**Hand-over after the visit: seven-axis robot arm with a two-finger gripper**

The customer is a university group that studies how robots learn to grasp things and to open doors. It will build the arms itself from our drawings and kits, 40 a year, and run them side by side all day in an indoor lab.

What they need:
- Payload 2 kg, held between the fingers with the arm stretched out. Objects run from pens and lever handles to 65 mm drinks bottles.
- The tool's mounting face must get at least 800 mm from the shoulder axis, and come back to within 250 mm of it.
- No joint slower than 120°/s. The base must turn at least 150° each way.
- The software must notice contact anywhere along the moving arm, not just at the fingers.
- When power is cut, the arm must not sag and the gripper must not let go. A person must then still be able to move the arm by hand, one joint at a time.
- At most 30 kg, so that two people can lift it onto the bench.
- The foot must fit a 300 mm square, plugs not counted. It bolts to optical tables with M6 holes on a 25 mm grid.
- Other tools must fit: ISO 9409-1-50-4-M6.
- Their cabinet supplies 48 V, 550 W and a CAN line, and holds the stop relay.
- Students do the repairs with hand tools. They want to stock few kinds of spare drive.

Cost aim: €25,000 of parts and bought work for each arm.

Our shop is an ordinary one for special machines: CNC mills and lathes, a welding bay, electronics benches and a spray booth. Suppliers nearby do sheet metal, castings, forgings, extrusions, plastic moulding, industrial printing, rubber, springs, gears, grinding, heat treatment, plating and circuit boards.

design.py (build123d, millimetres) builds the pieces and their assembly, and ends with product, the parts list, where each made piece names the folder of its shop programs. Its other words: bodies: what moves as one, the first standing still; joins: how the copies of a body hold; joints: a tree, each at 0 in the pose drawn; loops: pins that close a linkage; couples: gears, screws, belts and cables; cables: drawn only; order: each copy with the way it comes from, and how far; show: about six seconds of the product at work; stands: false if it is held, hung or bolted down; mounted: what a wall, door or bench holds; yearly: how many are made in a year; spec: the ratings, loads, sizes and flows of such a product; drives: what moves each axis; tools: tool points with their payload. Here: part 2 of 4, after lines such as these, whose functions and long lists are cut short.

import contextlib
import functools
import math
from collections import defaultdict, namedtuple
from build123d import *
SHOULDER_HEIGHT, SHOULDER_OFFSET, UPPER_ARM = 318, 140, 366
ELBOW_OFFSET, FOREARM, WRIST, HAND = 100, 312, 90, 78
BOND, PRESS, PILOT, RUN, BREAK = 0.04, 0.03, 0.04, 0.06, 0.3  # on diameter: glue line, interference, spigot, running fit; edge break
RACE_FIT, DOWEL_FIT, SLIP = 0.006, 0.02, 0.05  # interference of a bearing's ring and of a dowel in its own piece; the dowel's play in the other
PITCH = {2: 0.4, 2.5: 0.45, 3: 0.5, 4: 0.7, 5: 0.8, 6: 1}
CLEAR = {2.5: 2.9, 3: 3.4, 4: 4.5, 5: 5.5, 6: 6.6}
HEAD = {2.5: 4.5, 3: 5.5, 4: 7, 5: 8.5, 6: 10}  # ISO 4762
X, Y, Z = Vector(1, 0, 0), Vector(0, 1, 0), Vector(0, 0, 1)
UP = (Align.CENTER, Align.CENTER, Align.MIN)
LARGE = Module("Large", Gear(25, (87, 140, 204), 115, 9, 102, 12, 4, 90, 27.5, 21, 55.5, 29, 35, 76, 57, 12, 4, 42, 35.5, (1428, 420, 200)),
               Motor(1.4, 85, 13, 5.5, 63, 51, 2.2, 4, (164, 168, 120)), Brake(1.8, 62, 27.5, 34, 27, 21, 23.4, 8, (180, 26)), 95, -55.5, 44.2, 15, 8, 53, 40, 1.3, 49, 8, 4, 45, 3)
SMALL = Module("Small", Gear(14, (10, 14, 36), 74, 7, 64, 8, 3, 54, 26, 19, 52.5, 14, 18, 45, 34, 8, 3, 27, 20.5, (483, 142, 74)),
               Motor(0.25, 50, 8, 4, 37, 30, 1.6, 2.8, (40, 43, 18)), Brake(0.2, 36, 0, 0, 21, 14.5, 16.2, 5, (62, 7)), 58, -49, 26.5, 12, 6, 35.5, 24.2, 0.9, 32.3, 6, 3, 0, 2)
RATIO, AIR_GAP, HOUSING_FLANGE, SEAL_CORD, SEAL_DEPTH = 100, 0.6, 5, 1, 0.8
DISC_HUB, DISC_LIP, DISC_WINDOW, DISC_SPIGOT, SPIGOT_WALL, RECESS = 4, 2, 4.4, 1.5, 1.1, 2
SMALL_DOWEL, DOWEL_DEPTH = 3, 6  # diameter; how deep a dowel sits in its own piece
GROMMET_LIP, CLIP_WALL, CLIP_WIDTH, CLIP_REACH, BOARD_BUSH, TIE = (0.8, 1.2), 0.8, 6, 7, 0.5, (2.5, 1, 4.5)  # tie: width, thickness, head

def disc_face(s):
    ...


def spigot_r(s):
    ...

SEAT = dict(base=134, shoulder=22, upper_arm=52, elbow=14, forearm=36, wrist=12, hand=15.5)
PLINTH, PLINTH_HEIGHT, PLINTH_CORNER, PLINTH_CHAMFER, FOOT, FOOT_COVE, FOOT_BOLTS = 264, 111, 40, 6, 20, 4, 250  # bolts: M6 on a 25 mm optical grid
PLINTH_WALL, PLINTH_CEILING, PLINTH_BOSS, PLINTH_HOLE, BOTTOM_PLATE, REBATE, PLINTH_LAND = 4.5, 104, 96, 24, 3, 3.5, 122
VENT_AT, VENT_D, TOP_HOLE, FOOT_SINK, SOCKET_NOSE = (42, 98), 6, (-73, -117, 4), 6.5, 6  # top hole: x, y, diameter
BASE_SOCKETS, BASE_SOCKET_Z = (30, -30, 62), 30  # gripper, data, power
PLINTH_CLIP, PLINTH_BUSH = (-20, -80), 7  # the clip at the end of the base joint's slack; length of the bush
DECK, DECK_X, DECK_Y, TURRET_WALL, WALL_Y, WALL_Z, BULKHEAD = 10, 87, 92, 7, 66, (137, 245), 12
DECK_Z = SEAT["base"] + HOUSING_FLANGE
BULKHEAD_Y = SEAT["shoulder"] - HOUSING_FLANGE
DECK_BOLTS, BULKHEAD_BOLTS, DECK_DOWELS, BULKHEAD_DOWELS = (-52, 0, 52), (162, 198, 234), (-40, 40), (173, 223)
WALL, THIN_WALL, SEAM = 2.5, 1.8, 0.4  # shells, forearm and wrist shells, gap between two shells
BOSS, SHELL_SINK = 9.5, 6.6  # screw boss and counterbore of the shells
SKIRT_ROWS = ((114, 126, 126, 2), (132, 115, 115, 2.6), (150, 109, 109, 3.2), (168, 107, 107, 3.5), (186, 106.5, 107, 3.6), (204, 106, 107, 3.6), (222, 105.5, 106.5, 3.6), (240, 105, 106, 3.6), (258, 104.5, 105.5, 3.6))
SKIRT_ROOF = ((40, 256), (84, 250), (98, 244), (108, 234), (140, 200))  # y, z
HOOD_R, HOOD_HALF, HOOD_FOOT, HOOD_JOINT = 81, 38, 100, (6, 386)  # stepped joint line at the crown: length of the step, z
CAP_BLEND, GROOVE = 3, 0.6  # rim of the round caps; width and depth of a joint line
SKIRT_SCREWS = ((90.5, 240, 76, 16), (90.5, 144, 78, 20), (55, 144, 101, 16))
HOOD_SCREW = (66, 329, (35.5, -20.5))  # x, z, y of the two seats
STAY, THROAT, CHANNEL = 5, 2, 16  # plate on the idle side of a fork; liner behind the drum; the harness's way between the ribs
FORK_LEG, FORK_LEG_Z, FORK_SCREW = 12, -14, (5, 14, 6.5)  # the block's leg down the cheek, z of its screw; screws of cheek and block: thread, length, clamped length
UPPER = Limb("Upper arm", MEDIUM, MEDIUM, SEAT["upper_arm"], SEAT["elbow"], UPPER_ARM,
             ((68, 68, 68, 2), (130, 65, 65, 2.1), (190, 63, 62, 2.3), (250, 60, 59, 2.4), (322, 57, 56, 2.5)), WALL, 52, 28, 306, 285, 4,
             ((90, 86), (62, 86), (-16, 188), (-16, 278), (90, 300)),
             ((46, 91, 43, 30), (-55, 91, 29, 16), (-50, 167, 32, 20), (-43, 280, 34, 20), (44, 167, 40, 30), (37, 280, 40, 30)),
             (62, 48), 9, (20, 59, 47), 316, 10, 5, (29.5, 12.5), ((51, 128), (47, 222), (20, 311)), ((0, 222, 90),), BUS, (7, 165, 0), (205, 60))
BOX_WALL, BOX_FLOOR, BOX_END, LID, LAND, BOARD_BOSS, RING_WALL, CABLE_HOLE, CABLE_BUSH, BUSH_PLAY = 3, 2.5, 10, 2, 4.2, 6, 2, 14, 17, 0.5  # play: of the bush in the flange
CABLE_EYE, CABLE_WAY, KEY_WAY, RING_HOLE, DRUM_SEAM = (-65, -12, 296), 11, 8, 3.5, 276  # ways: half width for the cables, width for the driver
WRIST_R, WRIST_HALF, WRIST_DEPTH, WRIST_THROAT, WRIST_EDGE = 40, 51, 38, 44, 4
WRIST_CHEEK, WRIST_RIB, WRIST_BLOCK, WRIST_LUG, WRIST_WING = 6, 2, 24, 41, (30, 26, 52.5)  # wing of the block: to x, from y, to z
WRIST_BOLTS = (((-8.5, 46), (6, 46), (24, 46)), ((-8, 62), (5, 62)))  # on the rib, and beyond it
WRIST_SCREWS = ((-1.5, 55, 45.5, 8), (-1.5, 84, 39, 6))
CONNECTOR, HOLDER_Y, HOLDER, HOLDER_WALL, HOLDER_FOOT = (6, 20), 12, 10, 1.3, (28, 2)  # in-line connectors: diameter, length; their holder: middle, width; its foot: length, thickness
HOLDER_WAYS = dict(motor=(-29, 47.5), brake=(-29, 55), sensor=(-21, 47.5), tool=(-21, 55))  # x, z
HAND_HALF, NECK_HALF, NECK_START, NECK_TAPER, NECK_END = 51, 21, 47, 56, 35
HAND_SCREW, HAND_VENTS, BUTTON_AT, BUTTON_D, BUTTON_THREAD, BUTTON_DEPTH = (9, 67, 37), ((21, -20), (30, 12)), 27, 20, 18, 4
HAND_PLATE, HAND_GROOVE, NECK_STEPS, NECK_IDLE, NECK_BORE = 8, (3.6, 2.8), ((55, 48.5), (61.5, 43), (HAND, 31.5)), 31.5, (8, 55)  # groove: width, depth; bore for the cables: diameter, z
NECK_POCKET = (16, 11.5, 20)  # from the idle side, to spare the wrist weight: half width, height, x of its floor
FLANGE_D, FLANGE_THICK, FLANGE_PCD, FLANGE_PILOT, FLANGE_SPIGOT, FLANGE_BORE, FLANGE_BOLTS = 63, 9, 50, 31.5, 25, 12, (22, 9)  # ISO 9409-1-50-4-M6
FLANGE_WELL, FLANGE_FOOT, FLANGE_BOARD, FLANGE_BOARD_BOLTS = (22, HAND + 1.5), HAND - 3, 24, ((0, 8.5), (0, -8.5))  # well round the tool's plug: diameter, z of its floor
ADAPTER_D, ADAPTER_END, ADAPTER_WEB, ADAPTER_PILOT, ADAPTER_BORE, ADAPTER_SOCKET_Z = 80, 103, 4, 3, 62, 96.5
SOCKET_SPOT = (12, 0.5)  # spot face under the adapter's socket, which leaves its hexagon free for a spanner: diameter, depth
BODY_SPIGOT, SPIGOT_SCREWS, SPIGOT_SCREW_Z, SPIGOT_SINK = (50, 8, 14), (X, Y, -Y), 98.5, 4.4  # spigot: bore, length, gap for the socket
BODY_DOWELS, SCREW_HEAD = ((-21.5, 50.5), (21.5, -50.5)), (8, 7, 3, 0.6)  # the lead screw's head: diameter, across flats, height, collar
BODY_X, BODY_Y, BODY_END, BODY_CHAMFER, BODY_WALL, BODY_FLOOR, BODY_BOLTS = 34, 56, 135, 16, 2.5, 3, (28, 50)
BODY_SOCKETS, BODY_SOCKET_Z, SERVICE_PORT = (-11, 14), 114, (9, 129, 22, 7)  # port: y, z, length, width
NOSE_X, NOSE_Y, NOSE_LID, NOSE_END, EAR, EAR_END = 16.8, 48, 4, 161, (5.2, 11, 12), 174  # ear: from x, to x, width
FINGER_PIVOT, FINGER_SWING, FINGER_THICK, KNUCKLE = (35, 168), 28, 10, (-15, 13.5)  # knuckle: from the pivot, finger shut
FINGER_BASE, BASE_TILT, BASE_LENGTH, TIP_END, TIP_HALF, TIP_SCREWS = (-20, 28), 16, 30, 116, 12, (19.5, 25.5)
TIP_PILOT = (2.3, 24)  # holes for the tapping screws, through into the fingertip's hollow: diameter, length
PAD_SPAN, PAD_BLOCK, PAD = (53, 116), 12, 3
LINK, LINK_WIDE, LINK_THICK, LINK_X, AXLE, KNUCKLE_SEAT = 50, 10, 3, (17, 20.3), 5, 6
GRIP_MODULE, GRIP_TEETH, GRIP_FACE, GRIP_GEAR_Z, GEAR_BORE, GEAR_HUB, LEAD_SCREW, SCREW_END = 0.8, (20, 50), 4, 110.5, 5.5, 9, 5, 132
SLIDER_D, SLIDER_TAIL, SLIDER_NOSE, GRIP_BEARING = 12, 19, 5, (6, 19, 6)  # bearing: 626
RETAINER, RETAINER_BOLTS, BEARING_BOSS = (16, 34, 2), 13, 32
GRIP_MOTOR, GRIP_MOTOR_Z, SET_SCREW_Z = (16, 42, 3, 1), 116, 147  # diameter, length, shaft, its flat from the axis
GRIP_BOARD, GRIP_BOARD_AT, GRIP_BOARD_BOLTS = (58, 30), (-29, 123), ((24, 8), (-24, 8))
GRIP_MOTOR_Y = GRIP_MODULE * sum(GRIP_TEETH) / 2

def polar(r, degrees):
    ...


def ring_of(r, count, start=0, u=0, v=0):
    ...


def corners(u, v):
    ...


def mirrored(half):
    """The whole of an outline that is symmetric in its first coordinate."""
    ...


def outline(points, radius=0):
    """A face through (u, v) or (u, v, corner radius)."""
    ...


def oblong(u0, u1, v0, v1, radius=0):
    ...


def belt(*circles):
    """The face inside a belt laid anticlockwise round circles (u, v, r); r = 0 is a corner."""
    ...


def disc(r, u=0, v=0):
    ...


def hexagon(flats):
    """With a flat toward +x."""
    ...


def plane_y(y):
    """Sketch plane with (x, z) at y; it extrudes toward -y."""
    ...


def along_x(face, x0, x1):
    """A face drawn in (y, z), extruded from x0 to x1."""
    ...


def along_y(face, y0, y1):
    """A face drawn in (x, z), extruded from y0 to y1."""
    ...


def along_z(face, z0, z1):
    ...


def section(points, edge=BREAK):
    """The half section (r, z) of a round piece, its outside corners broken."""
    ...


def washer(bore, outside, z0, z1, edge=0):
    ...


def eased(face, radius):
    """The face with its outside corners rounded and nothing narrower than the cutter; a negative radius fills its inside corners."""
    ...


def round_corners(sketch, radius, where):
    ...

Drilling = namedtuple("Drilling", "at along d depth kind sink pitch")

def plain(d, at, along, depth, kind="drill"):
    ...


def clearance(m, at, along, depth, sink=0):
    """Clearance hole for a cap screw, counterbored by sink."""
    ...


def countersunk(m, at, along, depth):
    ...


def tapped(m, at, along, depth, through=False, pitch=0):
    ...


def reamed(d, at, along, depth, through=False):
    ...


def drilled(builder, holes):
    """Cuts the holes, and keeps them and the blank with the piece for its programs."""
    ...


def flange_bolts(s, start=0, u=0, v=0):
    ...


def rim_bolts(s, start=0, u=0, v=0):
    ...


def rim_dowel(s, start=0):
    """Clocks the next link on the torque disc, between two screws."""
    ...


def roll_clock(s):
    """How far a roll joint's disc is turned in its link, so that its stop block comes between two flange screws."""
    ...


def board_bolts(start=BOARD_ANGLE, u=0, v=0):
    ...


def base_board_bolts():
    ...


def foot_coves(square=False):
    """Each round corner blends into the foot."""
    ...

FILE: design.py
def make_plinth():
    inside, face, dowel = PLINTH - 2 * PLINTH_WALL, SEAT["base"] - disc_face(LARGE), rim_dowel(LARGE)
    with BuildPart() as plinth:
        with BuildSketch():
            RectangleRounded(PLINTH, PLINTH, PLINTH_CORNER)
        extrude(amount=PLINTH_HEIGHT)
        with BuildSketch():
            RectangleRounded(PLINTH, PLINTH, 4)
        extrude(amount=FOOT)
        with BuildSketch() as room:  # hollow from below, with four lands for the bottom plate
            RectangleRounded(inside, inside, PLINTH_CORNER - PLINTH_WALL)
            with Locations(*ring_of(PLINTH_LAND + 2, 4)):
                Circle(7, mode=Mode.SUBTRACT)
            round_corners(room, 11, lambda u, v: min(abs(u), abs(v)) < 10)
        extrude(amount=PLINTH_CEILING, mode=Mode.SUBTRACT)
        with BuildSketch():
            RectangleRounded(inside + 3, inside + 3, PLINTH_CORNER - PLINTH_WALL + 1.5)
        extrude(amount=REBATE, mode=Mode.SUBTRACT)
        add(along_z(disc(LARGE.disc_r + 8), PLINTH_BOSS, PLINTH_CEILING))
        revolve(section([(0, PLINTH_BOSS), (PLINTH_HOLE / 2, PLINTH_BOSS), (PLINTH_HOLE / 2, face - RECESS), (spigot_r(LARGE), face - RECESS), (spigot_r(LARGE), face),
                         (LARGE.disc_r + 2, face), (LARGE.disc_r + 2, PLINTH_HEIGHT), (0, PLINTH_HEIGHT)], 0), Axis.Z, mode=Mode.SUBTRACT)
        square = plinth.part
        chamfer(plinth.faces().sort_by(Axis.Z)[-1].outer_wire().edges(), PLINTH_CHAMFER)
        add(foot_coves())
    feet = corners(FOOT_BOLTS / 2, FOOT_BOLTS / 2)
    holes = [clearance(6, (u, v, 0), Z, FOOT) for u, v in feet] + [plain(HEAD[6] + 0.5, (u, v, FOOT + FOOT_COVE), -Z, FOOT_COVE + FOOT_SINK, "flat") for u, v in feet]
    holes += [clearance(4, (u, v, PLINTH_BOSS), Z, face - PLINTH_BOSS) for u, v in rim_bolts(LARGE)]
    holes += [tapped(3, (u, v, REBATE), Z, 8) for u, v in ring_of(PLINTH_LAND, 4)]
    holes += [tapped(2.5, (u, v, PLINTH_HEIGHT), -Z, PLINTH_HEIGHT - PLINTH_CEILING, True) for u, v in base_board_bolts()]  # under the skirt
    holes += [tapped(3, (PLINTH_CLIP[0], PLINTH_CLIP[1] - CLIP_REACH, PLINTH_HEIGHT), -Z, PLINTH_HEIGHT - PLINTH_CEILING, True)]
    holes += [tapped(16, (-PLINTH / 2, y, BASE_SOCKET_Z), X, PLINTH_WALL, True, 1.5) for y in BASE_SOCKETS]
    holes += [plain(VENT_D, Vector(VENT_AT[0], -PLINTH / 2, VENT_AT[1]).rotate(Axis.Z, a), Y.rotate(Axis.Z, a), PLINTH_WALL) for a in (0, 90, 180)]
    holes += [plain(TOP_HOLE[2], (*TOP_HOLE[:2], PLINTH_HEIGHT), -Z, PLINTH_HEIGHT - PLINTH_CEILING), reamed(SMALL_DOWEL + SLIP, (dowel[0], -dowel[1], face), -Z, 5)]
    piece = drilled(plinth, holes)
    piece.blank = square
    return piece


def make_bottom_plate():
    size = PLINTH - 2 * PLINTH_WALL + 2
    with BuildPart() as plate:
        with BuildSketch():
            RectangleRounded(size, size, PLINTH_CORNER - PLINTH_WALL + 1)
        extrude(amount=BOTTOM_PLATE)
    return drilled(plate, [countersunk(3, (u, v, 0), Z, BOTTOM_PLATE) for u, v in ring_of(PLINTH_LAND, 4)])


# ================================================================ turret frame
def make_turret_deck():
    middle, ear = DECK_Z + DECK / 2, SKIRT_SCREWS[2][0]
    with BuildPart() as deck:
        with BuildSketch(Plane.XY.offset(DECK_Z)):
            side = [(DECK_X, -60, 2), (DECK_X, 60, 2), (ear + 6, 68, 9), (ear + 6, DECK_Y, 2), (ear - 6, DECK_Y, 2), (ear - 6, 60, 9)]
            add(outline(mirrored([*[(u, -v, r) for u, v, r in reversed(side[2:])], *side])))
            Circle(LARGE.sleeve / 2, mode=Mode.SUBTRACT)
            for u, v in corners(1, 1):
                add(outline([(u * 78, v * 9), (u * 78, v * 44), (u * 47, v * 44), (u * 62, v * 9)], 4.5), mode=Mode.SUBTRACT)
        extrude(amount=DECK)
    holes = [tapped(4, (u, v, DECK_Z), Z, DECK, True) for u, v in flange_bolts(LARGE)]
    holes += [tapped(5, (side * DECK_X, y, middle), X * -side, 10) for side in (1, -1) for y in DECK_BOLTS]
    holes += [tapped(3, (u, v, middle), Y * -math.copysign(1, v), 9) for u, v in corners(ear, DECK_Y)]
    holes += [reamed(4 - DOWEL_FIT, (side * DECK_X, y, middle), X * -side, DOWEL_DEPTH) for side in (1, -1) for y in DECK_DOWELS]
    return drilled(deck, holes)


def wall_bolts(deck=DECK_BOLTS, bulkhead=BULKHEAD_BOLTS):
    return [(y, DECK_Z + DECK / 2) for y in deck] + [(BULKHEAD_Y - BULKHEAD / 2, z) for z in bulkhead]


def wall_dowels():
    return wall_bolts(DECK_DOWELS, BULKHEAD_DOWELS)


def make_turret_wall():
    """Drawn about its own middle plane; both walls are alike."""
    low, high = WALL_Z
    with BuildPart() as wall:
        with BuildSketch(Plane.YZ.offset(-TURRET_WALL / 2)):
            add(oblong(-WALL_Y, WALL_Y, low, high, 2))
            for points in ([(-50, 158), (-2, 158), (-2, 212)], [(-52, 176), (-5, 231), (-52, 231)], [(23, 158), (53, 158), (23, 205)], [(53, 180), (53, 231), (23, 231)]):
                add(outline(points, 4.5), mode=Mode.SUBTRACT)
        extrude(amount=TURRET_WALL)
    holes = [clearance(5, (TURRET_WALL / 2, y, z), -X, TURRET_WALL) for y, z in wall_bolts()]
    holes += [tapped(3, (0, side * WALL_Y, z), Y * -side, 9) for side in (1, -1) for _, z, *_ in SKIRT_SCREWS[:2]]
    holes += [reamed(4 + SLIP, (TURRET_WALL / 2, y, z), -X, TURRET_WALL, True) for y, z in wall_dowels()]
    return drilled(wall, holes)


def make_shoulder_bulkhead():
    low, (ear_x, ear_z, _) = DECK_Z + DECK + 0.5, HOOD_SCREW
    with BuildPart() as bulkhead:
        with BuildSketch(plane_y(BULKHEAD_Y)):
            add(belt((DECK_X, WALL_Z[1], 0), (ear_x, ear_z, 5), (0, SHOULDER_HEIGHT, 58), (-ear_x, ear_z, 5), (-DECK_X, WALL_Z[1], 0), (-DECK_X, low, 0), (DECK_X, low, 0)))
            add(outline(mirrored([(66, low - 1), (52, 190, 20), (36, 250, 20)])), mode=Mode.SUBTRACT)  # arch over the base joint
            add(disc(LARGE.sleeve / 2, 0, SHOULDER_HEIGHT), mode=Mode.SUBTRACT)
            for side in (1, -1):
                add(outline([(side * 72, 205), (side * 72, 262), (side * 62, 292), (side * 42, 264)], 4.5), mode=Mode.SUBTRACT)
        extrude(amount=BULKHEAD)
    holes = [tapped(4, (u, BULKHEAD_Y, v), -Y, BULKHEAD, True) for u, v in flange_bolts(LARGE, 15, 0, SHOULDER_HEIGHT)]
    holes += [tapped(3, (side * ear_x, BULKHEAD_Y, ear_z), -Y, BULKHEAD, True) for side in (1, -1)]
    holes += [tapped(5, (side * DECK_X, BULKHEAD_Y - BULKHEAD / 2, z), X * -side, 10) for side in (1, -1) for z in BULKHEAD_BOLTS]
    holes += [reamed(4 - DOWEL_FIT, (side * DECK_X, BULKHEAD_Y - BULKHEAD / 2, z), X * -side, DOWEL_DEPTH) for side in (1, -1) for z in BULKHEAD_DOWELS]
    return drilled(bulkhead, holes)


# ================================================================ frames of the two cranked links
def fork_face(f):
    """y of the torque disc's face, which is also the half width of the block."""
    return f.pitch_seat + disc_face(f.pitch)


def block_top(f):
    return f.roll_seat - HOUSING_FLANGE - f.boss


def block_front(f):
    return f.roll.gear.od / 2 + 1 - f.offset


def fork_bolts(f):
    """Six in the block and one in its leg: their friction alone holds more than the joint's brake."""
    return [*[(x, z) for x in f.bolts[0] for z in f.bolts[1]], (f.bolts[0][-1], FORK_LEG_Z)]


def stay_bolts(f):
    return [(x, f.stay_bolts[1]) for x in f.stay_bolts[0]]


def throat_bolts(f):
    return [(side * 12, block_top(f) - f.block + 8) for side in (1, -1)]


def make_fork_block(f):
    """Holds the roll joint between cheek and stay."""
    half, top, rear = fork_face(f), block_top(f), -f.offset - f.roll.gear.od / 2 - 1
    side = [(block_front(f), half, 2), (f.bolts[0][0] - 8, half, 4), (rear, half / 3, 20)]
    with BuildPart() as block:
        with BuildSketch(Plane.XY.offset(top)):
            add(outline([*side, *[(x, -y, r) for x, y, r in reversed(side)]]))
            add(disc(f.roll.sleeve / 2, -f.offset), mode=Mode.SUBTRACT)
        extrude(amount=-f.block)
        with BuildSketch(Plane.XY.offset(FORK_LEG_Z - FORK_LEG / 2)):
            add(oblong(block_front(f) - FORK_LEG, block_front(f), half - FORK_LEG - 1, half, 2))
        extrude(amount=top - f.block - FORK_LEG_Z + FORK_LEG / 2)
        if f.boss:  # lifts the joint, so that the plugs of its drive board have room in the shell
            add(along_z((disc(f.roll.gear.od / 2, -f.offset) - disc(f.roll.sleeve / 2, -f.offset)).face(), top, top + f.boss))
    holes = [tapped(3, (u, v, top + f.boss), -Z, 11) for u, v in flange_bolts(f.roll, 0, -f.offset)]
    m, length, clamped = FORK_SCREW
    for x, z in fork_bolts(f):  # a hole that would end just short of the joint's seat goes through into it
        to_seat = half - math.sqrt(max((f.roll.sleeve / 2) ** 2 - (abs(x + f.offset) + m / 2) ** 2, 0))
        through = to_seat < length
        holes.append(tapped(m, (x, half, z), -Y, length if through else length - clamped + 1.5 * PITCH[m], through))
    holes += [tapped(f.m, (x, -half, z), Y, 2 * f.m) for x, z in stay_bolts(f)]
    holes += [reamed(4 - DOWEL_FIT, (x, half, z), -Y, 6) for x, z in f.dowels]
    holes += [tapped(3, (block_front(f), y, z), -X, 6) for y, z in throat_bolts(f)]
    return drilled(block, holes)


def on_rib(f, x):
    return f.rib[1] < x < -f.pitch.rim_r / 2


def cheek_thick(f, x):
    return f.cheek + f.rib[0] * on_rib(f, x)


def make_fork_cheek(f):
    """The driven side of the fork: the reducer's crossed roller bearing carries the link through it alone. Two deep ribs take the twist, and the harness runs between them."""
    inner, hub, rear, top = fork_face(f), f.hub - WALL - 1, f.screws[0][0] - 4, block_top(f)
    outer, low, front, (height, upper_end, lower_end) = inner + f.cheek, f.screws[1][1] - 7, -f.pitch.rim_r / 2, f.rib
    plate, eye = belt((0, 0, hub), (-f.offset / 2, top, 0), (rear + 3, top - 3, 3), (rear + 5, low + 5, 5), (-f.hub - 16, f.bottom + 12, 6)), f.pitch.gear.out_pcd / 2 + 4
    with BuildPart() as cheek:
        with BuildSketch(plane_y(outer)):
            add(plate)
            add(oblong(f.screws[1][0] + 11, lower_end - 0.5, low + 8, CHANNEL / 2 - 0.5, 5), mode=Mode.SUBTRACT)  # window for the harness
        extrude(amount=f.cheek)
        with BuildSketch(plane_y(outer + height)) as ribs:
            add(outline([(front, 2 * hub), (upper_end, 2 * hub), (upper_end, 0), (lower_end, 0), (lower_end, -2 * hub), (front, -2 * hub)]))
            Circle(f.pitch.rim_r - 5)
            round_corners(ribs, 4.2, lambda x, z: abs(x - front) < 0.1 and abs(z) < hub)
            add(plate, mode=Mode.INTERSECT)
            add(oblong(rear, 0, -CHANNEL / 2, CHANNEL / 2), mode=Mode.SUBTRACT)
        extrude(amount=height)
        add(along_y(disc(eye), inner, outer + height), mode=Mode.SUBTRACT)
        add(along_y(disc(spigot_r(f.pitch)), inner, inner + RECESS), mode=Mode.SUBTRACT)
    dowel, face = rim_dowel(f.pitch), lambda x, z: (x, inner + cheek_thick(f, x), z)
    holes = [clearance(f.pitch.rim_m, face(x, z), -Y, cheek_thick(f, x), height * on_rib(f, x)) for x, z in rim_bolts(f.pitch)]
    holes += [clearance(FORK_SCREW[0], face(x, z), -Y, cheek_thick(f, x), cheek_thick(f, x) - FORK_SCREW[2]) for x, z in fork_bolts(f)]
    holes += [reamed(4 + SLIP, face(x, z), -Y, cheek_thick(f, x), True) for x, z in f.dowels]
    holes += [reamed(SMALL_DOWEL + SLIP, (dowel[0], inner, -dowel[1]), Y, 5)]
    holes += [tapped(3, face(x, z), -Y, 10) if on_rib(f, x) else tapped(3, face(x, z), -Y, f.cheek, True) for x, z, _ in f.screws]
    return drilled(cheek, holes + [tapped(3, (f.clip[0], outer, f.clip[1] - CLIP_REACH), -Y, f.cheek, True)])


def make_fork_stay(f):
    """The idle side of the fork: it carries the shell and its panel."""
    (rear, high, _), (_, low, _), (front, upper, _), (_, lower, _) = f.screws
    top = f.stay_bolts[1] + 8
    with BuildPart() as stay:
        with BuildSketch(plane_y(-fork_face(f))):
            add(outline([(rear - 4.5, low - 5), (front - 12, lower - 6), (front + 8, lower - 6), (front + 5, top + 2), (rear - 4.5, top + 2)], 4))
            add(outline([(rear + 8, low + 4), (front - 9, lower + 8), (front - 9, top - 16), (rear + 8, top - 16)], 4.5), mode=Mode.SUBTRACT)
        extrude(amount=STAY)
    outer = -fork_face(f) - STAY
    holes = [countersunk(f.m, (x, outer, z), Y, STAY) for x, z in stay_bolts(f)]
    return drilled(stay, holes + [tapped(3, (x, outer, z), Y, STAY, True) for x, z, _ in f.screws])


def throat_curve(f, back=0):
    return [(x - back, z, 40 * (0 < k < len(f.throat) - 1)) for k, (x, z) in enumerate(f.throat)]


def make_throat(f):
    """Closes the fork behind the drum."""
    half, z, room = fork_face(f) - 0.5, throat_bolts(f)[0][1], WALL + SEAM
    with BuildPart() as throat:
        with BuildSketch(plane_y(half)):
            add(outline([*throat_curve(f), *reversed(throat_curve(f, THROAT))]))
            add(oblong(-f.offset, 0, f.bottom + room, f.top - room), mode=Mode.INTERSECT)
        extrude(amount=2 * half)
        with BuildSketch(plane_y(19)):
            add(oblong(block_front(f), 0, z - 6, z + 6))
            add(outline([*throat_curve(f, 1), (0, f.bottom - 9), (0, f.top + 9)]), mode=Mode.SUBTRACT)
        extrude(amount=38)
        for y, _ in throat_bolts(f):
            add(along_x(disc(1.7, y, z), block_front(f), 0), mode=Mode.SUBTRACT)
            add(along_x(disc(SHELL_SINK / 2, y, z), block_front(f) + 3, 0), mode=Mode.SUBTRACT)
    return throat.part


# ================================================================ frames of the two long links
def limb_foot(k):
    return k.roll_seat + disc_face(k.roll) + k.floor


def make_arm_flange(k):
    """The black ring at a roll joint: a cup over the reducer, piloted on its torque disc."""
    (r, low), face, top, bore = k.ring, k.roll_seat + disc_face(k.roll), limb_foot(k), (CABLE_HOLE + BUSH_PLAY) / 2
    with BuildPart() as flange:
        revolve(section([(r - RING_WALL, low), (r, low), (r, face + 2.5), (k.roll.disc_r + 1.5, face + 2.5), (k.roll.disc_r + 1.5, top), (bore, top),
                         (bore, face + RECESS), (spigot_r(k.roll), face + RECESS), (spigot_r(k.roll), face), (r - RING_WALL, face)]), Axis.Z)
    holes = [clearance(3, (u, v, top), -Z, k.floor, k.floor - 5) for u, v in rim_bolts(k.roll, roll_clock(k.roll))]
    holes += [tapped(k.m, (u, v, top), -Z, k.floor - RECESS, True) for u, v in corners(*k.foot_bolts)]
    holes += [reamed(4 - DOWEL_FIT, (side * 16, 0, top), -Z, k.floor - RECESS, True) for side in (1, -1)]
    holes += [reamed(SMALL_DOWEL + SLIP, (*rim_dowel(k.roll, roll_clock(k.roll)), top), -Z, k.floor, True)]
    return drilled(flange, holes + [plain(RING_HOLE, (*polar(r, k.ring_hole[0]), k.ring_hole[1]), Vector(polar(-1, k.ring_hole[0])), RING_WALL + 0.5)])


def box_half(k, z):
    return k.box[1] + (k.box[2] - k.box[1]) * (z - limb_foot(k)) / (k.box_end - limb_foot(k))


def box_outline(k):
    return outline(mirrored([(k.box[1], limb_foot(k)), (k.box[2], k.box_end)]))


def lid_bolts(k):
    return mirrored(list(k.lid_bolts))


def board_face(k):
    return k.box[0] - BOX_FLOOR - BOARD_BOSS


def box_board_bolts(k):
    return [p for x, z, turn in k.boards for p in board_bolts(turn, x, z)]


def clip_bolt(k):
    x, z, angle = k.clip
    return ring_of(CLIP_REACH, 1, angle, x, z)[0]


def make_limb_frame(k):
    """A pocketed box, closed by its lid, with a tongue that holds the pitch joint."""
    half, foot, seat = k.box[0], limb_foot(k), k.pitch_seat - HOUSING_FLANGE
    low, high = foot + BOX_END, k.box_end - BOX_END
    with BuildPart() as frame:
        with BuildSketch(plane_y(half)):
            add(box_outline(k))
        extrude(amount=2 * half)
        with BuildSketch(plane_y(seat)):
            add(belt((0, k.length, k.pitch.gear.od / 2 - 0.5), (-k.box[2], k.box_end, 0), (k.box[2], k.box_end, 0)))
            add(disc(k.pitch.sleeve / 2, 0, k.length), mode=Mode.SUBTRACT)
        extrude(amount=k.tongue)
        with BuildSketch(plane_y(half - BOX_FLOOR)):
            pocket = outline(mirrored([(box_half(k, low) - BOX_WALL, low), (box_half(k, high) - BOX_WALL, high)]))
            for x, z, *_ in [*lid_bolts(k), *k.screws]:
                if low < z < high:  # a solid land from the wall to each screw
                    pocket -= belt((x, z, LAND), (3 * x, z, LAND))
            add(eased(pocket, 5.2))
        extrude(amount=2 * half, mode=Mode.SUBTRACT)
        with BuildSketch(plane_y(half - BOX_FLOOR)):
            with Locations(*box_board_bolts(k), clip_bolt(k)):
                Circle(3.2)
        extrude(amount=BOARD_BOSS)
        add(along_y(oblong(-CABLE_WAY, CABLE_WAY, high - 1, k.box_end), -half, seat - k.tongue), mode=Mode.SUBTRACT)  # way for the cables into the drum
        for x in (k.foot_bolts[0], -k.foot_bolts[0]):  # ways for a long straight driver, on both sides of the tongue, down to the screws in the foot
            add(along_y(oblong(x - KEY_WAY / 2, x + KEY_WAY / 2, high - 1, k.box_end), -half, seat - k.tongue), mode=Mode.SUBTRACT)
            add(along_y(oblong(x - KEY_WAY / 2, x + KEY_WAY / 2, high - 5, k.box_end + 5, 3.5), seat, half), mode=Mode.SUBTRACT)
    holes = [tapped(3, (u, seat, v), -Y, k.tongue, True) for u, v in flange_bolts(k.pitch, 15 * (k is UPPER), 0, k.length)]
    holes += [tapped(3, (x, -half, z), Y, 8) for x, z in lid_bolts(k)]
    holes += [tapped(3, (x, way * half, z), Y * -way, 11) for x, z, *_ in k.screws for way in (1, -1)]
    holes += [tapped(2.5, (u, half, v), -Y, BOARD_BOSS + BOX_FLOOR, True) for u, v in box_board_bolts(k)]
    holes += [tapped(3, (clip_bolt(k)[0], half, clip_bolt(k)[1]), -Y, BOARD_BOSS + BOX_FLOOR, True)]
    holes += [clearance(k.m, (u, v, foot), Z, BOX_END) for u, v in corners(*k.foot_bolts)]
    holes += [reamed(4 + SLIP, (side * 16, 0, foot), Z, BOX_END, True) for side in (1, -1)] + [plain(CABLE_HOLE, (0, 0, foot), Z, BOX_END)]
    return drilled(frame, holes)


def make_limb_lid(k):
    with BuildPart() as lid:
        with BuildSketch(plane_y(-k.box[0])):
            add(outline(mirrored([(k.box[1], limb_foot(k) + 0.5), (k.box[2], k.box_end)]), 2))
            with Locations(*lid_bolts(k), *[s[:2] for s in k.screws]):
                Circle(CLEAR[3] / 2, mode=Mode.SUBTRACT)
        extrude(amount=LID)
    return drilled(lid, [])


# ================================================================ wrist and hand frames
WRIST_FACE = SEAT["wrist"] + disc_face(SMALL)
WRIST_SEAT = SEAT["hand"] - HOUSING_FLANGE
WRIST_BACK = WRIST_SEAT - WRIST_BLOCK
HAND_FACE = SEAT["hand"] + disc_face(SMALL)


def make_wrist_cheek():
    """Its broad tab carries the hand. A rib covers all but the cables' way and the tab's end, where the shell closes in."""
    outer, end, back, (wing, _, ledge), (boss_x, boss_z, *_) = WRIST_FACE + WRIST_CHEEK, WRIST_BOLTS[1][0][1] + 5, WRIST_BACK - 0.5, WRIST_WING, WRIST_SCREWS[0]
    with BuildPart() as cheek:
        with BuildSketch(plane_y(outer + WRIST_RIB)) as side:
            Circle(SMALL.disc_r + 1)
            add(outline([(wing, 0), (wing, ledge + 1, 3), (WRIST_SEAT + 0.5, end, 3), (back, end, 3), (back, 0)]))
            round_corners(side, 8, lambda x, z: 15 < z < 40)
            Circle(SMALL.gear.out_pcd / 2 + 4, mode=Mode.SUBTRACT)
        extrude(amount=WRIST_CHEEK + WRIST_RIB)
        with BuildSketch(plane_y(outer + WRIST_RIB)):
            add(oblong(-WRIST_R, WRIST_R, ledge - 0.5, end + 1))
            add(disc(BOSS / 2 + 0.5, boss_x, boss_z))
            add(outline([(0, 0), (-3, 20), (back, 33), (back - 1, ledge), (-WRIST_R, ledge), (-WRIST_R, 8)]))
        extrude(amount=WRIST_RIB, mode=Mode.SUBTRACT)
        add(along_y(disc(spigot_r(SMALL)), WRIST_FACE, WRIST_FACE + RECESS), mode=Mode.SUBTRACT)
    thick, dowel = WRIST_CHEEK + WRIST_RIB, rim_dowel(SMALL)
    holes = [clearance(3, (u, outer + WRIST_RIB, v), -Y, thick, 3 + WRIST_RIB) for u, v in rim_bolts(SMALL)]
    holes += [countersunk(4, (x, WRIST_FACE + depth, z), -Y, depth) for row, depth in zip(WRIST_BOLTS, (thick, WRIST_CHEEK)) for x, z in row]
    holes += [reamed(SMALL_DOWEL + SLIP, (dowel[0], outer + WRIST_RIB, -dowel[1]), -Y, thick, True)]
    return drilled(cheek, holes + [tapped(3, (boss_x, outer, boss_z), -Y, WRIST_CHEEK, True)])


def make_wrist_block():
    with BuildPart() as block:
        with BuildSketch(Plane.YZ.offset(WRIST_SEAT)):
            add(belt((0, WRIST, WRIST_FACE), (2 - WRIST_FACE, WRIST_LUG + 2, 2), (WRIST_FACE, WRIST_LUG, 0)))
            add(disc(SMALL.sleeve / 2, 0, WRIST), mode=Mode.SUBTRACT)
        extrude(amount=-WRIST_BLOCK)
        add(along_x(oblong(WRIST_WING[1], WRIST_FACE, WRIST_LUG, WRIST_WING[2]), WRIST_SEAT, WRIST_WING[0]))
    holes = [tapped(3, (WRIST_SEAT, u, v), -X, 11) for u, v in flange_bolts(SMALL, 0, 0, WRIST)]
    holes += [tapped(4, (x, WRIST_FACE, z), -Y, WRIST_FACE - WRIST_WING[1], True) if x > WRIST_SEAT else tapped(4, (x, WRIST_FACE, z), -Y, depth) for row, depth in zip(WRIST_BOLTS, (9.2, 7)) for x, z in row]
    holes += [tapped(3, (x, way * WRIST_FACE, z), Y * -way, 5) for (x, z, *_), way in ((WRIST_SCREWS[0], -1), (WRIST_SCREWS[1], -1), (WRIST_SCREWS[1], 1))]
    return drilled(block, holes + [tapped(3, (WRIST_BACK, y, z), X, 7) for y, z in holder_bolts()])


def holder_bolts():
    return [(HOLDER_Y + side * HOLDER, (HOLDER_WAYS["sensor"][1] + HOLDER_WAYS["tool"][1]) / 2) for side in (1, -1)]


def make_connector_holder():
    """On the back of the wrist block: it carries the three connectors of the hand joint, and guides the tool cable."""
    r, (length, thick), (rear, low), (_, high) = CONNECTOR[0] / 2 + 0.1, HOLDER_FOOT, HOLDER_WAYS["motor"], HOLDER_WAYS["brake"]
    reach = r + HOLDER_WALL
    with BuildPart() as holder:
        with BuildSketch(plane_y(HOLDER_Y)):
            add(outline([(WRIST_BACK, low - reach), (WRIST_BACK, high + reach), (rear - reach, high + reach, r), (rear - reach, low - reach, r)]))
            with Locations(*HOLDER_WAYS.values()):
                Circle(r, mode=Mode.SUBTRACT)
        extrude(amount=HOLDER / 2, both=True)
        with BuildSketch(Plane.YZ.offset(WRIST_BACK)):
            add(oblong(HOLDER_Y - length / 2, HOLDER_Y + length / 2, low - reach, high + reach, r))
            with Locations(*holder_bolts()):
                Circle(CLEAR[3] / 2, mode=Mode.SUBTRACT)
        extrude(amount=-thick)
    return holder.part

def make_hand_frame():
    """Plate on the last torque disc, and the neck that reaches round the wrist to the tool flange."""
    outer, neck, dowel, (half, height, floor) = HAND_FACE + HAND_PLATE, NECK_HALF - THIN_WALL - 0.7, rim_dowel(SMALL), NECK_POCKET
    with BuildPart() as frame:
        with BuildSketch(Plane.YZ.offset(HAND_FACE)) as side:
            Circle(SMALL.disc_r + 2)
            add(oblong(-neck, neck, 0, NECK_STEPS[0][0]))
            round_corners(side, 17, lambda y, z: 20 < z < 40)
            Circle(SMALL.gear.out_pcd / 2 + 4, mode=Mode.SUBTRACT)
        extrude(amount=HAND_PLATE)
        for end, x in NECK_STEPS:
            add(along_x(oblong(-neck, neck, NECK_START + 0.5, end), -NECK_IDLE, x))
        add(along_x(oblong(-half, half, NECK_BORE[1] - height / 2, NECK_BORE[1] + height / 2, 5.4), -NECK_IDLE, floor), mode=Mode.SUBTRACT)
        add(along_x(disc(spigot_r(SMALL)), HAND_FACE, HAND_FACE + RECESS), mode=Mode.SUBTRACT)
        add(along_x(oblong(-HAND_GROOVE[0] / 2, HAND_GROOVE[0] / 2, 0, NECK_BORE[1] + 1), outer - HAND_GROOVE[1], outer), mode=Mode.SUBTRACT)  # groove for the tool cable
    holes = [clearance(3, (outer, u, v), -X, HAND_PLATE, 3) for u, v in rim_bolts(SMALL, 90)]
    holes += [tapped(3, (way * NECK_IDLE, side * HAND_SCREW[0], HAND_SCREW[1]), X * -way, 5.5) for way in (1, -1) for side in (1, -1)]
    holes += [tapped(4, (u, v, HAND), -Z, 8.5) for u, v in corners(*FLANGE_BOLTS)] + [reamed(FLANGE_SPIGOT, (0, 0, HAND), -Z, HAND - NECK_BORE[1] - height / 2 + 0.75, True)]
    holes += [plain(NECK_BORE[0], (floor, 0, NECK_BORE[1]), X, outer - floor), reamed(SMALL_DOWEL + SLIP, (outer, dowel[1], -dowel[0]), -X, HAND_PLATE, True)]
    return drilled(frame, holes)


def make_tool_flange():  # ISO 9409-1-50-4-M6
    """The flange board lies under its spigot, with the tool's socket in the well."""
    top, spigot, (well, floor) = HAND + FLANGE_THICK, (FLANGE_SPIGOT - PILOT) / 2, FLANGE_WELL
    with BuildPart() as flange:
        revolve(section([(FLANGE_BORE / 2, FLANGE_FOOT), (spigot, FLANGE_FOOT), (spigot, HAND), ((FLANGE_D - PILOT) / 2, HAND), ((FLANGE_D - PILOT) / 2, top), (FLANGE_PILOT / 2, top), (FLANGE_PILOT / 2, top - 6),
                         (well / 2, top - 6), (well / 2, floor), (FLANGE_BORE / 2, floor)]), Axis.Z)
    holes = [tapped(6, (u, v, top), -Z, FLANGE_THICK, True) for u, v in ring_of(FLANGE_PCD / 2, 4, 45)] + [reamed(6 + DOWEL_FIT / 2, (0, FLANGE_PCD / 2, top), -Z, FLANGE_THICK, True)]  # 6 H7, open for the tool's pin
    holes += [tapped(2.5, (u, v, floor), -Z, floor - FLANGE_FOOT, True) for u, v in FLANGE_BOARD_BOLTS]
    return drilled(flange, holes + [clearance(4, (u, v, top), -Z, FLANGE_THICK, 4.2) for u, v in corners(*FLANGE_BOLTS)])


# ================================================================ gripper
NOSE_FOOT, BEARING_END = BODY_END + NOSE_LID, ADAPTER_END + GRIP_BEARING[2]


def knuckle_at(swing):
    """(y, z) of the upper finger's knuckle, opened by swing."""
    turned = Vector(KNUCKLE).rotate(Axis.Z, -swing)
    return FINGER_PIVOT[0] + turned.X, FINGER_PIVOT[1] + turned.Y


def cross_pin_z(swing):
    y, z = knuckle_at(swing)
    return z - math.sqrt(LINK ** 2 - y ** 2)


PIN_OPEN, GRIP_STROKE = cross_pin_z(FINGER_SWING), cross_pin_z(FINGER_SWING) - cross_pin_z(0)
GRIP_TURN = math.floor(360 * GRIP_STROKE / PITCH[LEAD_SCREW])  # degrees of the lead screw from open to shut


def make_adapter():
    face = HAND + FLANGE_THICK
    with BuildPart() as adapter:
        revolve(section([(ADAPTER_D / 2 - RING_WALL, HAND + 0.5), (ADAPTER_D / 2, HAND + 0.5), (ADAPTER_D / 2, ADAPTER_END), (ADAPTER_BORE / 2, ADAPTER_END),
                         (ADAPTER_BORE / 2, face + ADAPTER_WEB), (14, face + ADAPTER_WEB), (14, face), (FLANGE_D / 2, face),
                         (FLANGE_D / 2, face - ADAPTER_PILOT), (ADAPTER_D / 2 - RING_WALL, face - ADAPTER_PILOT)], 0.5), Axis.Z)
    holes = [clearance(6, (u, v, face + ADAPTER_WEB), -Z, ADAPTER_WEB) for u, v in ring_of(FLANGE_PCD / 2, 4, 45)]
    holes += [reamed(6 - DOWEL_FIT, (0, FLANGE_PCD / 2, face + ADAPTER_WEB), -Z, ADAPTER_WEB, True)]
    holes += [clearance(4, way * ADAPTER_D / 2 + Z * SPIGOT_SCREW_Z, -way, (ADAPTER_D - ADAPTER_BORE) / 2 + 0.5, SPIGOT_SINK) for way in SPIGOT_SCREWS]
    holes += [Drilling(Vector(-ADAPTER_D / 2, 0, ADAPTER_SOCKET_Z), X, 8, 10, "tap through", SOCKET_SPOT, 0.5)]
    return drilled(adapter, holes)


def grip_board_bolts():
    return [(u, GRIP_BOARD_AT[0] + v) for u, v in GRIP_BOARD_BOLTS]


def retainer_bolts():
    return ring_of(RETAINER_BOLTS, 3, 60)


def make_retaining_plate():
    """Holds the lead screw's bearing in when the fingers push outward"""
    with BuildPart() as plate:
        with BuildSketch():
            Circle(RETAINER[1] / 2)
            Circle(RETAINER[0] / 2, mode=Mode.SUBTRACT)
            with Locations(*retainer_bolts()):
                Circle(CLEAR[3] / 2, mode=Mode.SUBTRACT)
        extrude(amount=RETAINER[2])
    return drilled(plate, [])


def make_gripper_body():
    floor, x, y, race = ADAPTER_END + BODY_FLOOR, BODY_X - BODY_WALL, BODY_Y - BODY_WALL, (GRIP_BEARING[1] - RACE_FIT) / 2
    end = [(x, y - 7.5, 3.2), (x - 8, y - 7.5, 2), (x - 8, y, 3.2), (13 - x, y, 3.2), (13 - x, y - 7.5, 2), (-x, y - 7.5, 3.2)]  # lands for two screws and a dowel
    with BuildPart() as body:
        with BuildSketch(Plane.XY.offset(ADAPTER_END)):
            RectangleRounded(2 * BODY_X, 2 * BODY_Y, 2)
        extrude(amount=BODY_END - ADAPTER_END)
        with BuildSketch(Plane.XY.offset(BODY_END)):
            add(outline([*end, *[(-u, -v, r) for u, v, r in end]]))
        extrude(amount=GRIP_BOARD_AT[1] - 2 - BODY_END, mode=Mode.SUBTRACT)
        with BuildSketch(Plane.XY.offset(floor)):
            add(outline([*end, *mirrored([(-x, BODY_CHAMFER + 2 - BODY_Y, 3.2)])]))
        extrude(amount=BODY_END - floor, mode=Mode.SUBTRACT)
        for u, v in grip_board_bolts():  # ledges for the board
            add(along_z(oblong(u - math.copysign(3, u), math.copysign(BODY_X - 1, u), v - 3, v + 3, 2.9), floor, GRIP_BOARD_AT[1]))
            for way in (1, -1):
                add(along_z(oblong(math.copysign(x - 3.2, u), math.copysign(x, u), v + way * 2, v + way * 6.2) - disc(3.2, math.copysign(x - 3.2, u), v + way * 6.2), floor, GRIP_BOARD_AT[1]))
        revolve(washer(0, BEARING_BOSS, floor, BEARING_END + 1), Axis.Z)
        revolve(section([(0, ADAPTER_END), (race, ADAPTER_END), (race, BEARING_END), (RETAINER[0] / 2, BEARING_END), (RETAINER[0] / 2, BEARING_END + 1), (0, BEARING_END + 1)], 0), Axis.Z, mode=Mode.SUBTRACT)
        with BuildSketch(Plane.XY.offset(ADAPTER_END)):  # spigot in the adapter: three screws from outside free the whole gripper
            Circle((ADAPTER_BORE - PILOT) / 2)
            Circle(BODY_SPIGOT[0] / 2, mode=Mode.SUBTRACT)
            add(oblong(-BODY_X, 0, -BODY_SPIGOT[2] / 2, BODY_SPIGOT[2] / 2), mode=Mode.SUBTRACT)
        extrude(amount=-BODY_SPIGOT[1])
        with BuildSketch(Plane.YZ.offset(-BODY_X)):
            with Locations(SERVICE_PORT[:2]):
                SlotOverall(*SERVICE_PORT[2:])
        square = body.part
        extrude(amount=BODY_WALL, mode=Mode.SUBTRACT)
        add(along_x(outline([(-BODY_Y, ADAPTER_END), (BODY_CHAMFER - BODY_Y, ADAPTER_END), (-BODY_Y, ADAPTER_END + BODY_CHAMFER)]), -BODY_X, BODY_X), mode=Mode.SUBTRACT)
    holes = [reamed(SMALL_DOWEL - DOWEL_FIT, (u, v, BODY_END), -Z, DOWEL_DEPTH) for u, v in BODY_DOWELS]
    holes += [tapped(3, (u, v, BODY_END), -Z, 7) for u, v in corners(*BODY_BOLTS)]
    holes += [tapped(4, way * (ADAPTER_BORE - PILOT) / 2 + Z * SPIGOT_SCREW_Z, -way, (ADAPTER_BORE - BODY_SPIGOT[0]) / 2 + 0.2, True) for way in SPIGOT_SCREWS]
    holes += [tapped(3, (u, v, ADAPTER_END), Z, GRIP_BEARING[2] + 1, True) for u, v in retainer_bolts()]
    holes += [tapped(2.5, (u, v, GRIP_BOARD_AT[1]), -Z, 6) for u, v in grip_board_bolts()]
    holes += [tapped(8, (u, BODY_Y, BODY_SOCKET_Z), -Y, BODY_WALL, True, 0.5) for u in BODY_SOCKETS]
    piece = drilled(body, holes)
    piece.blank = square
    return piece


def make_gripper_nose():
    """The body's lid, with the block that holds the motor, guides the slider and carries the finger pivots."""
    (pivot_y, pivot_z), (inner, outer, width) = FINGER_PIVOT, EAR
    with BuildPart() as nose:
        with BuildSketch(Plane.XY.offset(BODY_END)):
            RectangleRounded(2 * BODY_X, 2 * BODY_Y, 2)
        extrude(amount=NOSE_LID)
        with BuildSketch(Plane.XY.offset(NOSE_FOOT)):
            RectangleRounded(2 * NOSE_X, 2 * NOSE_Y, 3)
        extrude(amount=NOSE_END - NOSE_FOOT)
        with BuildSketch(Plane.XY.offset(NOSE_END)):
            with Locations(*corners((inner + outer) / 2, pivot_y)):
                RectangleRounded(outer - inner, width, 1)
        extrude(amount=EAR_END - NOSE_END)
        with BuildSketch(Plane.XY.offset(BODY_END)):
            for side in (1, -1):  # the links dip through the lid as the fingers shut
                add(outline([(side * (NOSE_X - 2.2), -11, 2.2), (side * 28, -11, 4.5), (side * 28, 11, 4.5), (side * (NOSE_X - 2.2), 11, 2.2)]))
        extrude(amount=NOSE_LID, mode=Mode.SUBTRACT)
        add(along_z(oblong(-20, 20, -AXLE / 2 - 0.1, AXLE / 2 + 0.1), BODY_END, PIN_OPEN + AXLE / 2), mode=Mode.SUBTRACT)
        add(along_z(oblong(-13, 13, -44, -12, 5), BODY_END, NOSE_END - 3), mode=Mode.SUBTRACT)
    holes = [clearance(3, (u, v, NOSE_FOOT), -Z, NOSE_LID) for u, v in corners(*BODY_BOLTS)]
    holes += [reamed(SMALL_DOWEL + DOWEL_FIT, (u, v, BODY_END), Z, NOSE_LID, True) for u, v in BODY_DOWELS]  # in one set-up with the bores of motor and slider
    holes += [plain(4, (GRIP_MOTOR[0] / 2 + 1.3, GRIP_MOTOR_Y, BODY_END), Z, GRIP_MOTOR_Z + GRIP_MOTOR[1] - BODY_END, "flat")]  # way for the motor's lead
    holes += [reamed(SLIDER_D, (0, 0, BODY_END), Z, 18), Drilling(Vector(0, GRIP_MOTOR_Y, BODY_END), Z, GRIP_MOTOR[0] + 0.05, GRIP_MOTOR_Z + GRIP_MOTOR[1] - BODY_END, "flat", None, 0)]
    holes += [reamed(4 - DOWEL_FIT, (outer, side * pivot_y, pivot_z), -X, 2 * outer, True) for side in (1, -1)]
    holes += [tapped(4, (0, NOSE_Y, SET_SCREW_Z), -Y, NOSE_Y - GRIP_MOTOR_Y - GRIP_MOTOR[0] / 2 + 0.5, True)]
    return drilled(nose, holes)


def gear_face(teeth):
    """Involute teeth of 20 degrees, with a little backlash."""
    pitch = GRIP_MODULE * teeth / 2
    base, root, tip = pitch * math.cos(math.radians(20)), pitch - 1.25 * GRIP_MODULE, pitch + GRIP_MODULE
    roll = lambda r: math.degrees(math.tan(a := math.acos(min(base / r, 1))) - a)
    half = lambda r: 90 / teeth - math.degrees(0.03 / pitch) + roll(pitch) - roll(r)
    radii = [root + (tip - root) * k / 5 for k in range(6)]
    return outline([polar(r, 360 * k / teeth + way * half(r)) for k in range(teeth) for way in (-1, 1) for r in radii[::-way]])


def flatted(d, flat):
    return (disc(d / 2) & oblong(-d, flat, -d, d)).face()


def make_pinion():  # with the D of the motor's shaft
    with BuildPart() as gear:
        with BuildSketch():
            add(gear_face(GRIP_TEETH[0]))
            add(flatted(GRIP_MOTOR[2] + BOND, GRIP_MOTOR[3] + BOND / 2), mode=Mode.SUBTRACT)
        extrude(amount=GRIP_FACE)
    return gear.part


def make_gear_wheel(hobbed=True):  # its hub holds the bearing's inner ring against the screw's head
    tip, hub = GRIP_MODULE * (GRIP_TEETH[1] + 2) / 2, BEARING_END - GRIP_GEAR_Z
    with BuildPart() as gear:
        revolve(section([(GEAR_BORE / 2, hub), (GEAR_HUB / 2, hub), (GEAR_HUB / 2, 0), (tip, 0), (tip, GRIP_FACE), (GEAR_BORE / 2, GRIP_FACE)], 0), Axis.Z)
        if hobbed:
            extrude((disc(tip + 1) - gear_face(GRIP_TEETH[1])).face(), GRIP_FACE, dir=Z, mode=Mode.SUBTRACT)
    return gear.part


def make_lead_screw():  # M5, knurled under the gear wheel; a nut driver on its head opens the gripper without power
    journal, seat, seat_end, (head, flats, height, collar) = (GRIP_BEARING[0] + RACE_FIT) / 2, (GEAR_BORE + 0.05) / 2, GRIP_GEAR_Z + GRIP_FACE, SCREW_HEAD
    with BuildPart() as screw:
        revolve(section([(0, ADAPTER_END - height), (head / 2, ADAPTER_END - height), (head / 2, ADAPTER_END), (journal, ADAPTER_END), (journal, BEARING_END - 0.2), (seat, BEARING_END - 0.2), (seat, seat_end),
                         (LEAD_SCREW / 2, seat_end), (LEAD_SCREW / 2, SCREW_END), (0, SCREW_END)]), Axis.Z)
        turned = screw.part
        with BuildSketch(Plane.XY.offset(ADAPTER_END - height)):
            Circle(head)
            add(hexagon(flats), mode=Mode.SUBTRACT)
        extrude(amount=height - collar, mode=Mode.SUBTRACT)
    piece = drilled(screw, [])
    piece.turned = turned
    return piece


def make_slider():  # the lead screw's nut, with z = 0 at its cross pin
    with BuildPart() as slider:
        revolve(washer(0, SLIDER_D - RUN, -SLIDER_TAIL, SLIDER_NOSE, BREAK), Axis.Z)
    return drilled(slider, [tapped(LEAD_SCREW, (0, 0, -SLIDER_TAIL), Z, SLIDER_TAIL - 3), reamed(AXLE, (SLIDER_D / 2, 0, 0), -X, SLIDER_D, True)])


def make_cross_pin():
    """Hardened, ground and pressed into the slider; all four links turn on it."""
    half, journal = LINK_X[1] + LINK_THICK + 0.2, (AXLE - RUN) / 2
    with BuildPart() as pin:
        revolve(section([(0, -half), (journal, -half), (journal, -SLIDER_D / 2), ((AXLE + PRESS) / 2, -SLIDER_D / 2), ((AXLE + PRESS) / 2, SLIDER_D / 2), (journal, SLIDER_D / 2), (journal, half), (0, half)]), Axis.Z)
    return drilled(pin, [tapped(3, (0, 0, way * half), Z * -way, 7) for way in (1, -1)])


def make_knuckle_pin():
    """Pressed into the finger; one link turns on each end."""
    journal, body = (AXLE - RUN) / 2, (KNUCKLE_SEAT + PRESS) / 2
    low, high = -LINK_X[1] + 0.1, LINK_X[0] - 0.1
    ends = low - LINK_THICK - 0.3, high + LINK_THICK + 0.3
    with BuildPart() as pin:
        revolve(section([(0, ends[0]), (journal, ends[0]), (journal, low), (body, low), (body, high), (journal, high), (journal, ends[1]), (0, ends[1])], 0.2), Axis.Z)
    return drilled(pin, [tapped(3, (0, 0, ends[0]), Z, 7), tapped(3, (0, 0, ends[1]), -Z, 7)])


def make_link():
    with BuildPart() as link:
        with BuildSketch():
            with Locations((LINK / 2, 0)):
                SlotCenterToCenter(LINK, LINK_WIDE)
                SlotOverall(LINK - 12, 4.4, mode=Mode.SUBTRACT)
        extrude(amount=LINK_THICK)
    return drilled(link, [reamed(AXLE, (x, 0, LINK_THICK), -Z, LINK_THICK, True) for x in (0, LINK)])


def on_base(along, out=0):
    """A point of the finger, along its tilted base and out from it toward the tip."""
    point = Vector(FINGER_BASE) + Vector(along, out).rotate(Axis.Z, BASE_TILT)
    return point.X, point.Y


BASE_NORMAL = Z.rotate(Axis.X, BASE_TILT)


def make_finger():
    """Drawn shut, about its pivot: y outward, z toward the tip."""
    with BuildPart() as finger:
        with BuildSketch(Plane.YZ.offset(-FINGER_THICK / 2)):
            stalk = outline([(KNUCKLE[0] - 3.5, KNUCKLE[1]), (KNUCKLE[0] + 3, KNUCKLE[1]), on_base(8, -4), on_base(BASE_LENGTH - 2, -4), on_base(BASE_LENGTH - 2, 2), on_base(2, 2), on_base(2, -1)])
            add(eased(belt((0, 0, 5), (*KNUCKLE, 5)) + stalk, -2.2))
        extrude(amount=FINGER_THICK)
    holes = [reamed(4 + SLIP, (FINGER_THICK / 2, 0, 0), -X, FINGER_THICK, True), reamed(KNUCKLE_SEAT, (FINGER_THICK / 2, *KNUCKLE), -X, FINGER_THICK, True)]
    return drilled(finger, holes + [clearance(3, (0, *on_base(a, 2)), -BASE_NORMAL, 6) for a in TIP_SCREWS])


def make_fingertip():
    inner = FINGER_BASE[0]
    wedge = outline([on_base(0), on_base(BASE_LENGTH), (inner + 2.5, TIP_END), (inner, TIP_END)], 0.8)
    with BuildPart() as tip:
        with BuildSketch(Plane.YZ.offset(-TIP_HALF)):
            add(wedge)
        extrude(amount=2 * TIP_HALF)
        with BuildSketch(Plane.YZ.offset(WALL - TIP_HALF)):  # hollow under the pad block
            add(Pos(-WALL, 0) * wedge)
            add(oblong(inner - 1, BASE_LENGTH, PAD_SPAN[0] + WALL, TIP_END - 8), mode=Mode.INTERSECT)
        extrude(amount=2 * (TIP_HALF - WALL), mode=Mode.SUBTRACT)
        add(along_x(outline([on_base(1.8, -1), on_base(BASE_LENGTH - 1.8, -1), on_base(BASE_LENGTH - 1.8, 2), on_base(1.8, 2)]), -FINGER_THICK / 2 - 0.15, FINGER_THICK / 2 + 0.15), mode=Mode.SUBTRACT)
        for a in TIP_SCREWS:
            add(Solid.make_cylinder(TIP_PILOT[0] / 2, TIP_PILOT[1], Plane((0, *on_base(a)), z_dir=BASE_NORMAL)), mode=Mode.SUBTRACT)
    return tip.part


def make_pad_block():
    with BuildPart() as pad:
        with BuildSketch(Plane.YZ.offset(-TIP_HALF)):
            add(oblong(FINGER_BASE[0] - PAD_BLOCK, FINGER_BASE[0], PAD_SPAN[0], PAD_SPAN[1] - 1, 1))
        extrude(amount=2 * TIP_HALF)
        with BuildSketch(plane_y(FINGER_BASE[0])):  # two pockets in the glued side
            for low, high in ((PAD_SPAN[0] + WALL, (sum(PAD_SPAN) - WALL) / 2), ((sum(PAD_SPAN) + WALL) / 2, PAD_SPAN[1] - 1 - WALL)):
                add(oblong(WALL - TIP_HALF, TIP_HALF - WALL, low, high, 1))
        extrude(amount=PAD_BLOCK - WALL, mode=Mode.SUBTRACT)
    return pad.part


def make_pad():
    with BuildPart() as pad:
        with BuildSketch(plane_y(FINGER_BASE[0] - PAD_BLOCK)):
            add(oblong(-TIP_HALF, TIP_HALF, PAD_SPAN[0], PAD_SPAN[1] - 1, 2))
        extrude(amount=PAD)
    return drilled(pad, [])


def make_grip_motor():
    with BuildPart() as case:
        revolve(washer(0, GRIP_MOTOR[0], 0, GRIP_MOTOR[1], BREAK), Axis.Z)
        Cylinder(GRIP_MOTOR[2] / 2 + 0.03, 10, align=UP, mode=Mode.SUBTRACT)
    return case.part


def make_grip_motor_shaft():
    with BuildPart() as shaft:
        extrude(flatted(*GRIP_MOTOR[2:]), GRIP_FACE + 1)
        revolve(washer(0, GRIP_MOTOR[2], GRIP_FACE + 1, GRIP_MOTOR_Z + 10 - GRIP_GEAR_Z), Axis.Z)
    return shaft.part


def make_service_port():
    """Micro-D socket, pushed into its slot from outside (+z)."""
    with BuildPart() as port:
        with BuildSketch():
            SlotOverall(SERVICE_PORT[2] + 2, SERVICE_PORT[3] + 2)
        extrude(amount=0.6)
        with BuildSketch():
            SlotOverall(SERVICE_PORT[2] - 0.1, SERVICE_PORT[3] - 0.1)
        extrude(amount=-3)
        with BuildSketch(Plane.XY.offset(0.6)):
            SlotOverall(10, 4)
            with Locations((-8.5, 0), (8.5, 0)):
                Circle(1)
        extrude(amount=-2.5, mode=Mode.SUBTRACT)
    return port.part


# ================================================================ skins: with wall, the room inside
def lofted(rows, wall=0):
    """A smooth solid along z through rows of (z, half x, half y, fullness); the room inside is open at both ends."""
    wires = []
    for k, (z, a, b, n) in enumerate(rows):
        before, after = rows[max(k - 1, 0)], rows[min(k + 1, len(rows) - 1)]
        inset = wall * math.hypot(1, (after[1] - before[1]) / (after[0] - before[0]))
        z += bool(wall) * 0.5 * ((k == len(rows) - 1) - (k == 0))
        reach = lambda c, s: (abs(c / (a - inset)) ** n + abs(s / (b - inset)) ** n) ** (-1 / n)
        points = [(c * reach(c, s), s * reach(c, s), z) for c, s in ring_of(1, 32)]
        wires.append(Wire([Edge.make_spline(points, periodic=True, parameters=list(range(33)))]))
    return Solid.make_loft(wires)


def creases(solid, cosine=0.5):
    """The edges where the normals of two faces differ by more than the angle of this cosine."""
    found = []
    for edge in solid.edges():
        normals = [f.normal_at(edge @ 0.5) for f in solid.faces() if any(edge.is_same(e) for e in f.edges())]
        if len(normals) == 2 and normals[0].dot(normals[1]) < cosine:
            found.append(edge)
    return found


def softened(solid, radius):
    """The solid with all its creases rounded."""
    return solid.fillet(radius, creases(solid))


@functools.cache
def skirt_skin(wall=0):
    roof = outline(mirrored([*[(y, z - wall * 1.2, 20) for y, z in SKIRT_ROOF[:-1]], SKIRT_ROOF[-1], (SKIRT_ROOF[-1][0], 0)]))
    return lofted(SKIRT_ROWS, wall) & along_x(roof, -PLINTH, PLINTH)


@functools.cache
def hood_skin(wall=0):
    foot, shelf = HOOD_FOOT - wall * 1.1, SKIRT_ROOF[0][1] + SEAM
    with BuildSketch() as side:
        add(disc(HOOD_R - wall, 0, SHOULDER_HEIGHT))
        add(outline(mirrored([(foot + 12, shelf - 24), (foot - 25, shelf + 52)])))
        round_corners(side, 6 + wall, lambda x, z: shelf < z < SHOULDER_HEIGHT)
    hood = along_y(side.face(), wall - HOOD_HALF, HOOD_HALF - wall)
    ends = hood.faces().sort_by(Axis.Y)
    return hood.fillet(4 - wall, [*ends[0].edges(), *ends[-1].edges()]) - along_z(disc(PLINTH), 0, shelf - wall)


@functools.cache
def fork_skin(f, wall=0):
    """The cranked link: round about its roll joint, with a flared cap on each side of its pitch joint."""
    half, hub, top, bottom, root = f.half - wall, f.hub - wall, f.top - wall, f.bottom + wall, -0.55 * f.offset
    plan = belt((-f.offset, 0, half), (hub + 9, -half, 0), (hub + 9, half, 0))
    with BuildSketch() as side:
        add(belt((0, 0, hub), (root, top, 0), (root, bottom, 0)))
        add(oblong(-2 * f.offset, root, bottom, top))
    link = softened(along_z(plan, 2 * bottom, 2 * top) & along_y(side.face(), -2 * half, 2 * half), f.edge - wall)
    (u, v, r), rise = f.flare, f.cap_y - f.half
    drop = lambda share, big, small: belt((0, 0, big - wall), (u * share, v * share, small - wall))
    sections = [(f.half - f.edge - 1, drop(1, f.hub - 0.5, r)), (f.half + rise * 0.25, drop(0.42, f.hub - 2.6, f.hub * 0.6)), (f.cap_y, drop(6 / math.hypot(u, v), f.cap, f.cap - 5.6))]
    cap = Solid.make_loft([plane_y(wall - y) * face.outer_wire() for y, face in sections])
    cap = cap if wall else cap.fillet(CAP_BLEND, cap.faces().sort_by(Axis.Y)[0].edges())
    return link.fuse(cap, cap.mirror(Plane.XZ))


@functools.cache
def limb_skin(k, wall=0):
    """A tapering limb that narrows over a ledge to the drum of its pitch joint."""
    neck, flank = k.length - k.drum + 3, k.rows[-1][1] - wall + 4
    scoop = along_x(outline([(k.half - wall, k.length + 2 * k.drum), (k.half - wall, neck - wall - 7, 9 + wall), (2.5 * k.half, k.saddle - wall),
                             (4 * k.half, k.saddle - wall), (4 * k.half, k.length + 2 * k.drum)]), -2 * k.drum, 2 * k.drum)
    with BuildSketch() as side:
        add(belt((0, k.length, k.drum - wall), (-flank, k.ledge - 8, 0), (flank, k.ledge - 8, 0)))
        add(outline(mirrored([(flank, k.ledge - 8), (2 * flank, k.ledge - 60), (2 * flank, 0)])))
    tube = lofted([*k.rows, (k.length + 8, k.rows[-1][1] + 5, k.rows[-1][2], 4), (k.length + k.drum + 5, k.rows[-1][1] + 8, k.rows[-1][2], 4)], wall)
    limb = (tube & along_y(side.face(), -3 * k.half, 3 * k.half)).cut(scoop, scoop.mirror(Plane.XZ))
    return limb if wall else limb.fillet(k.blend, [e for e in creases(limb, 0.9) if (e @ 0.5).Z > k.saddle])


@functools.cache
def wrist_skin(wall=0):
    r, depth, half = WRIST_R - wall, WRIST_DEPTH - wall, WRIST_HALF - wall
    front = belt((0, WRIST, r), (-half, 34, 0), (-half, -WRIST, 0), (half, -WRIST, 0), (half, 34, 0))
    side = belt((0, 0, r), (depth, 30, 0), (depth, 2 * WRIST, 0), (-depth, 2 * WRIST, 0), (-depth, 30, 0))
    return softened(along_x(front, -WRIST, WRIST) & along_y(side, -WRIST, WRIST), WRIST_EDGE - wall)
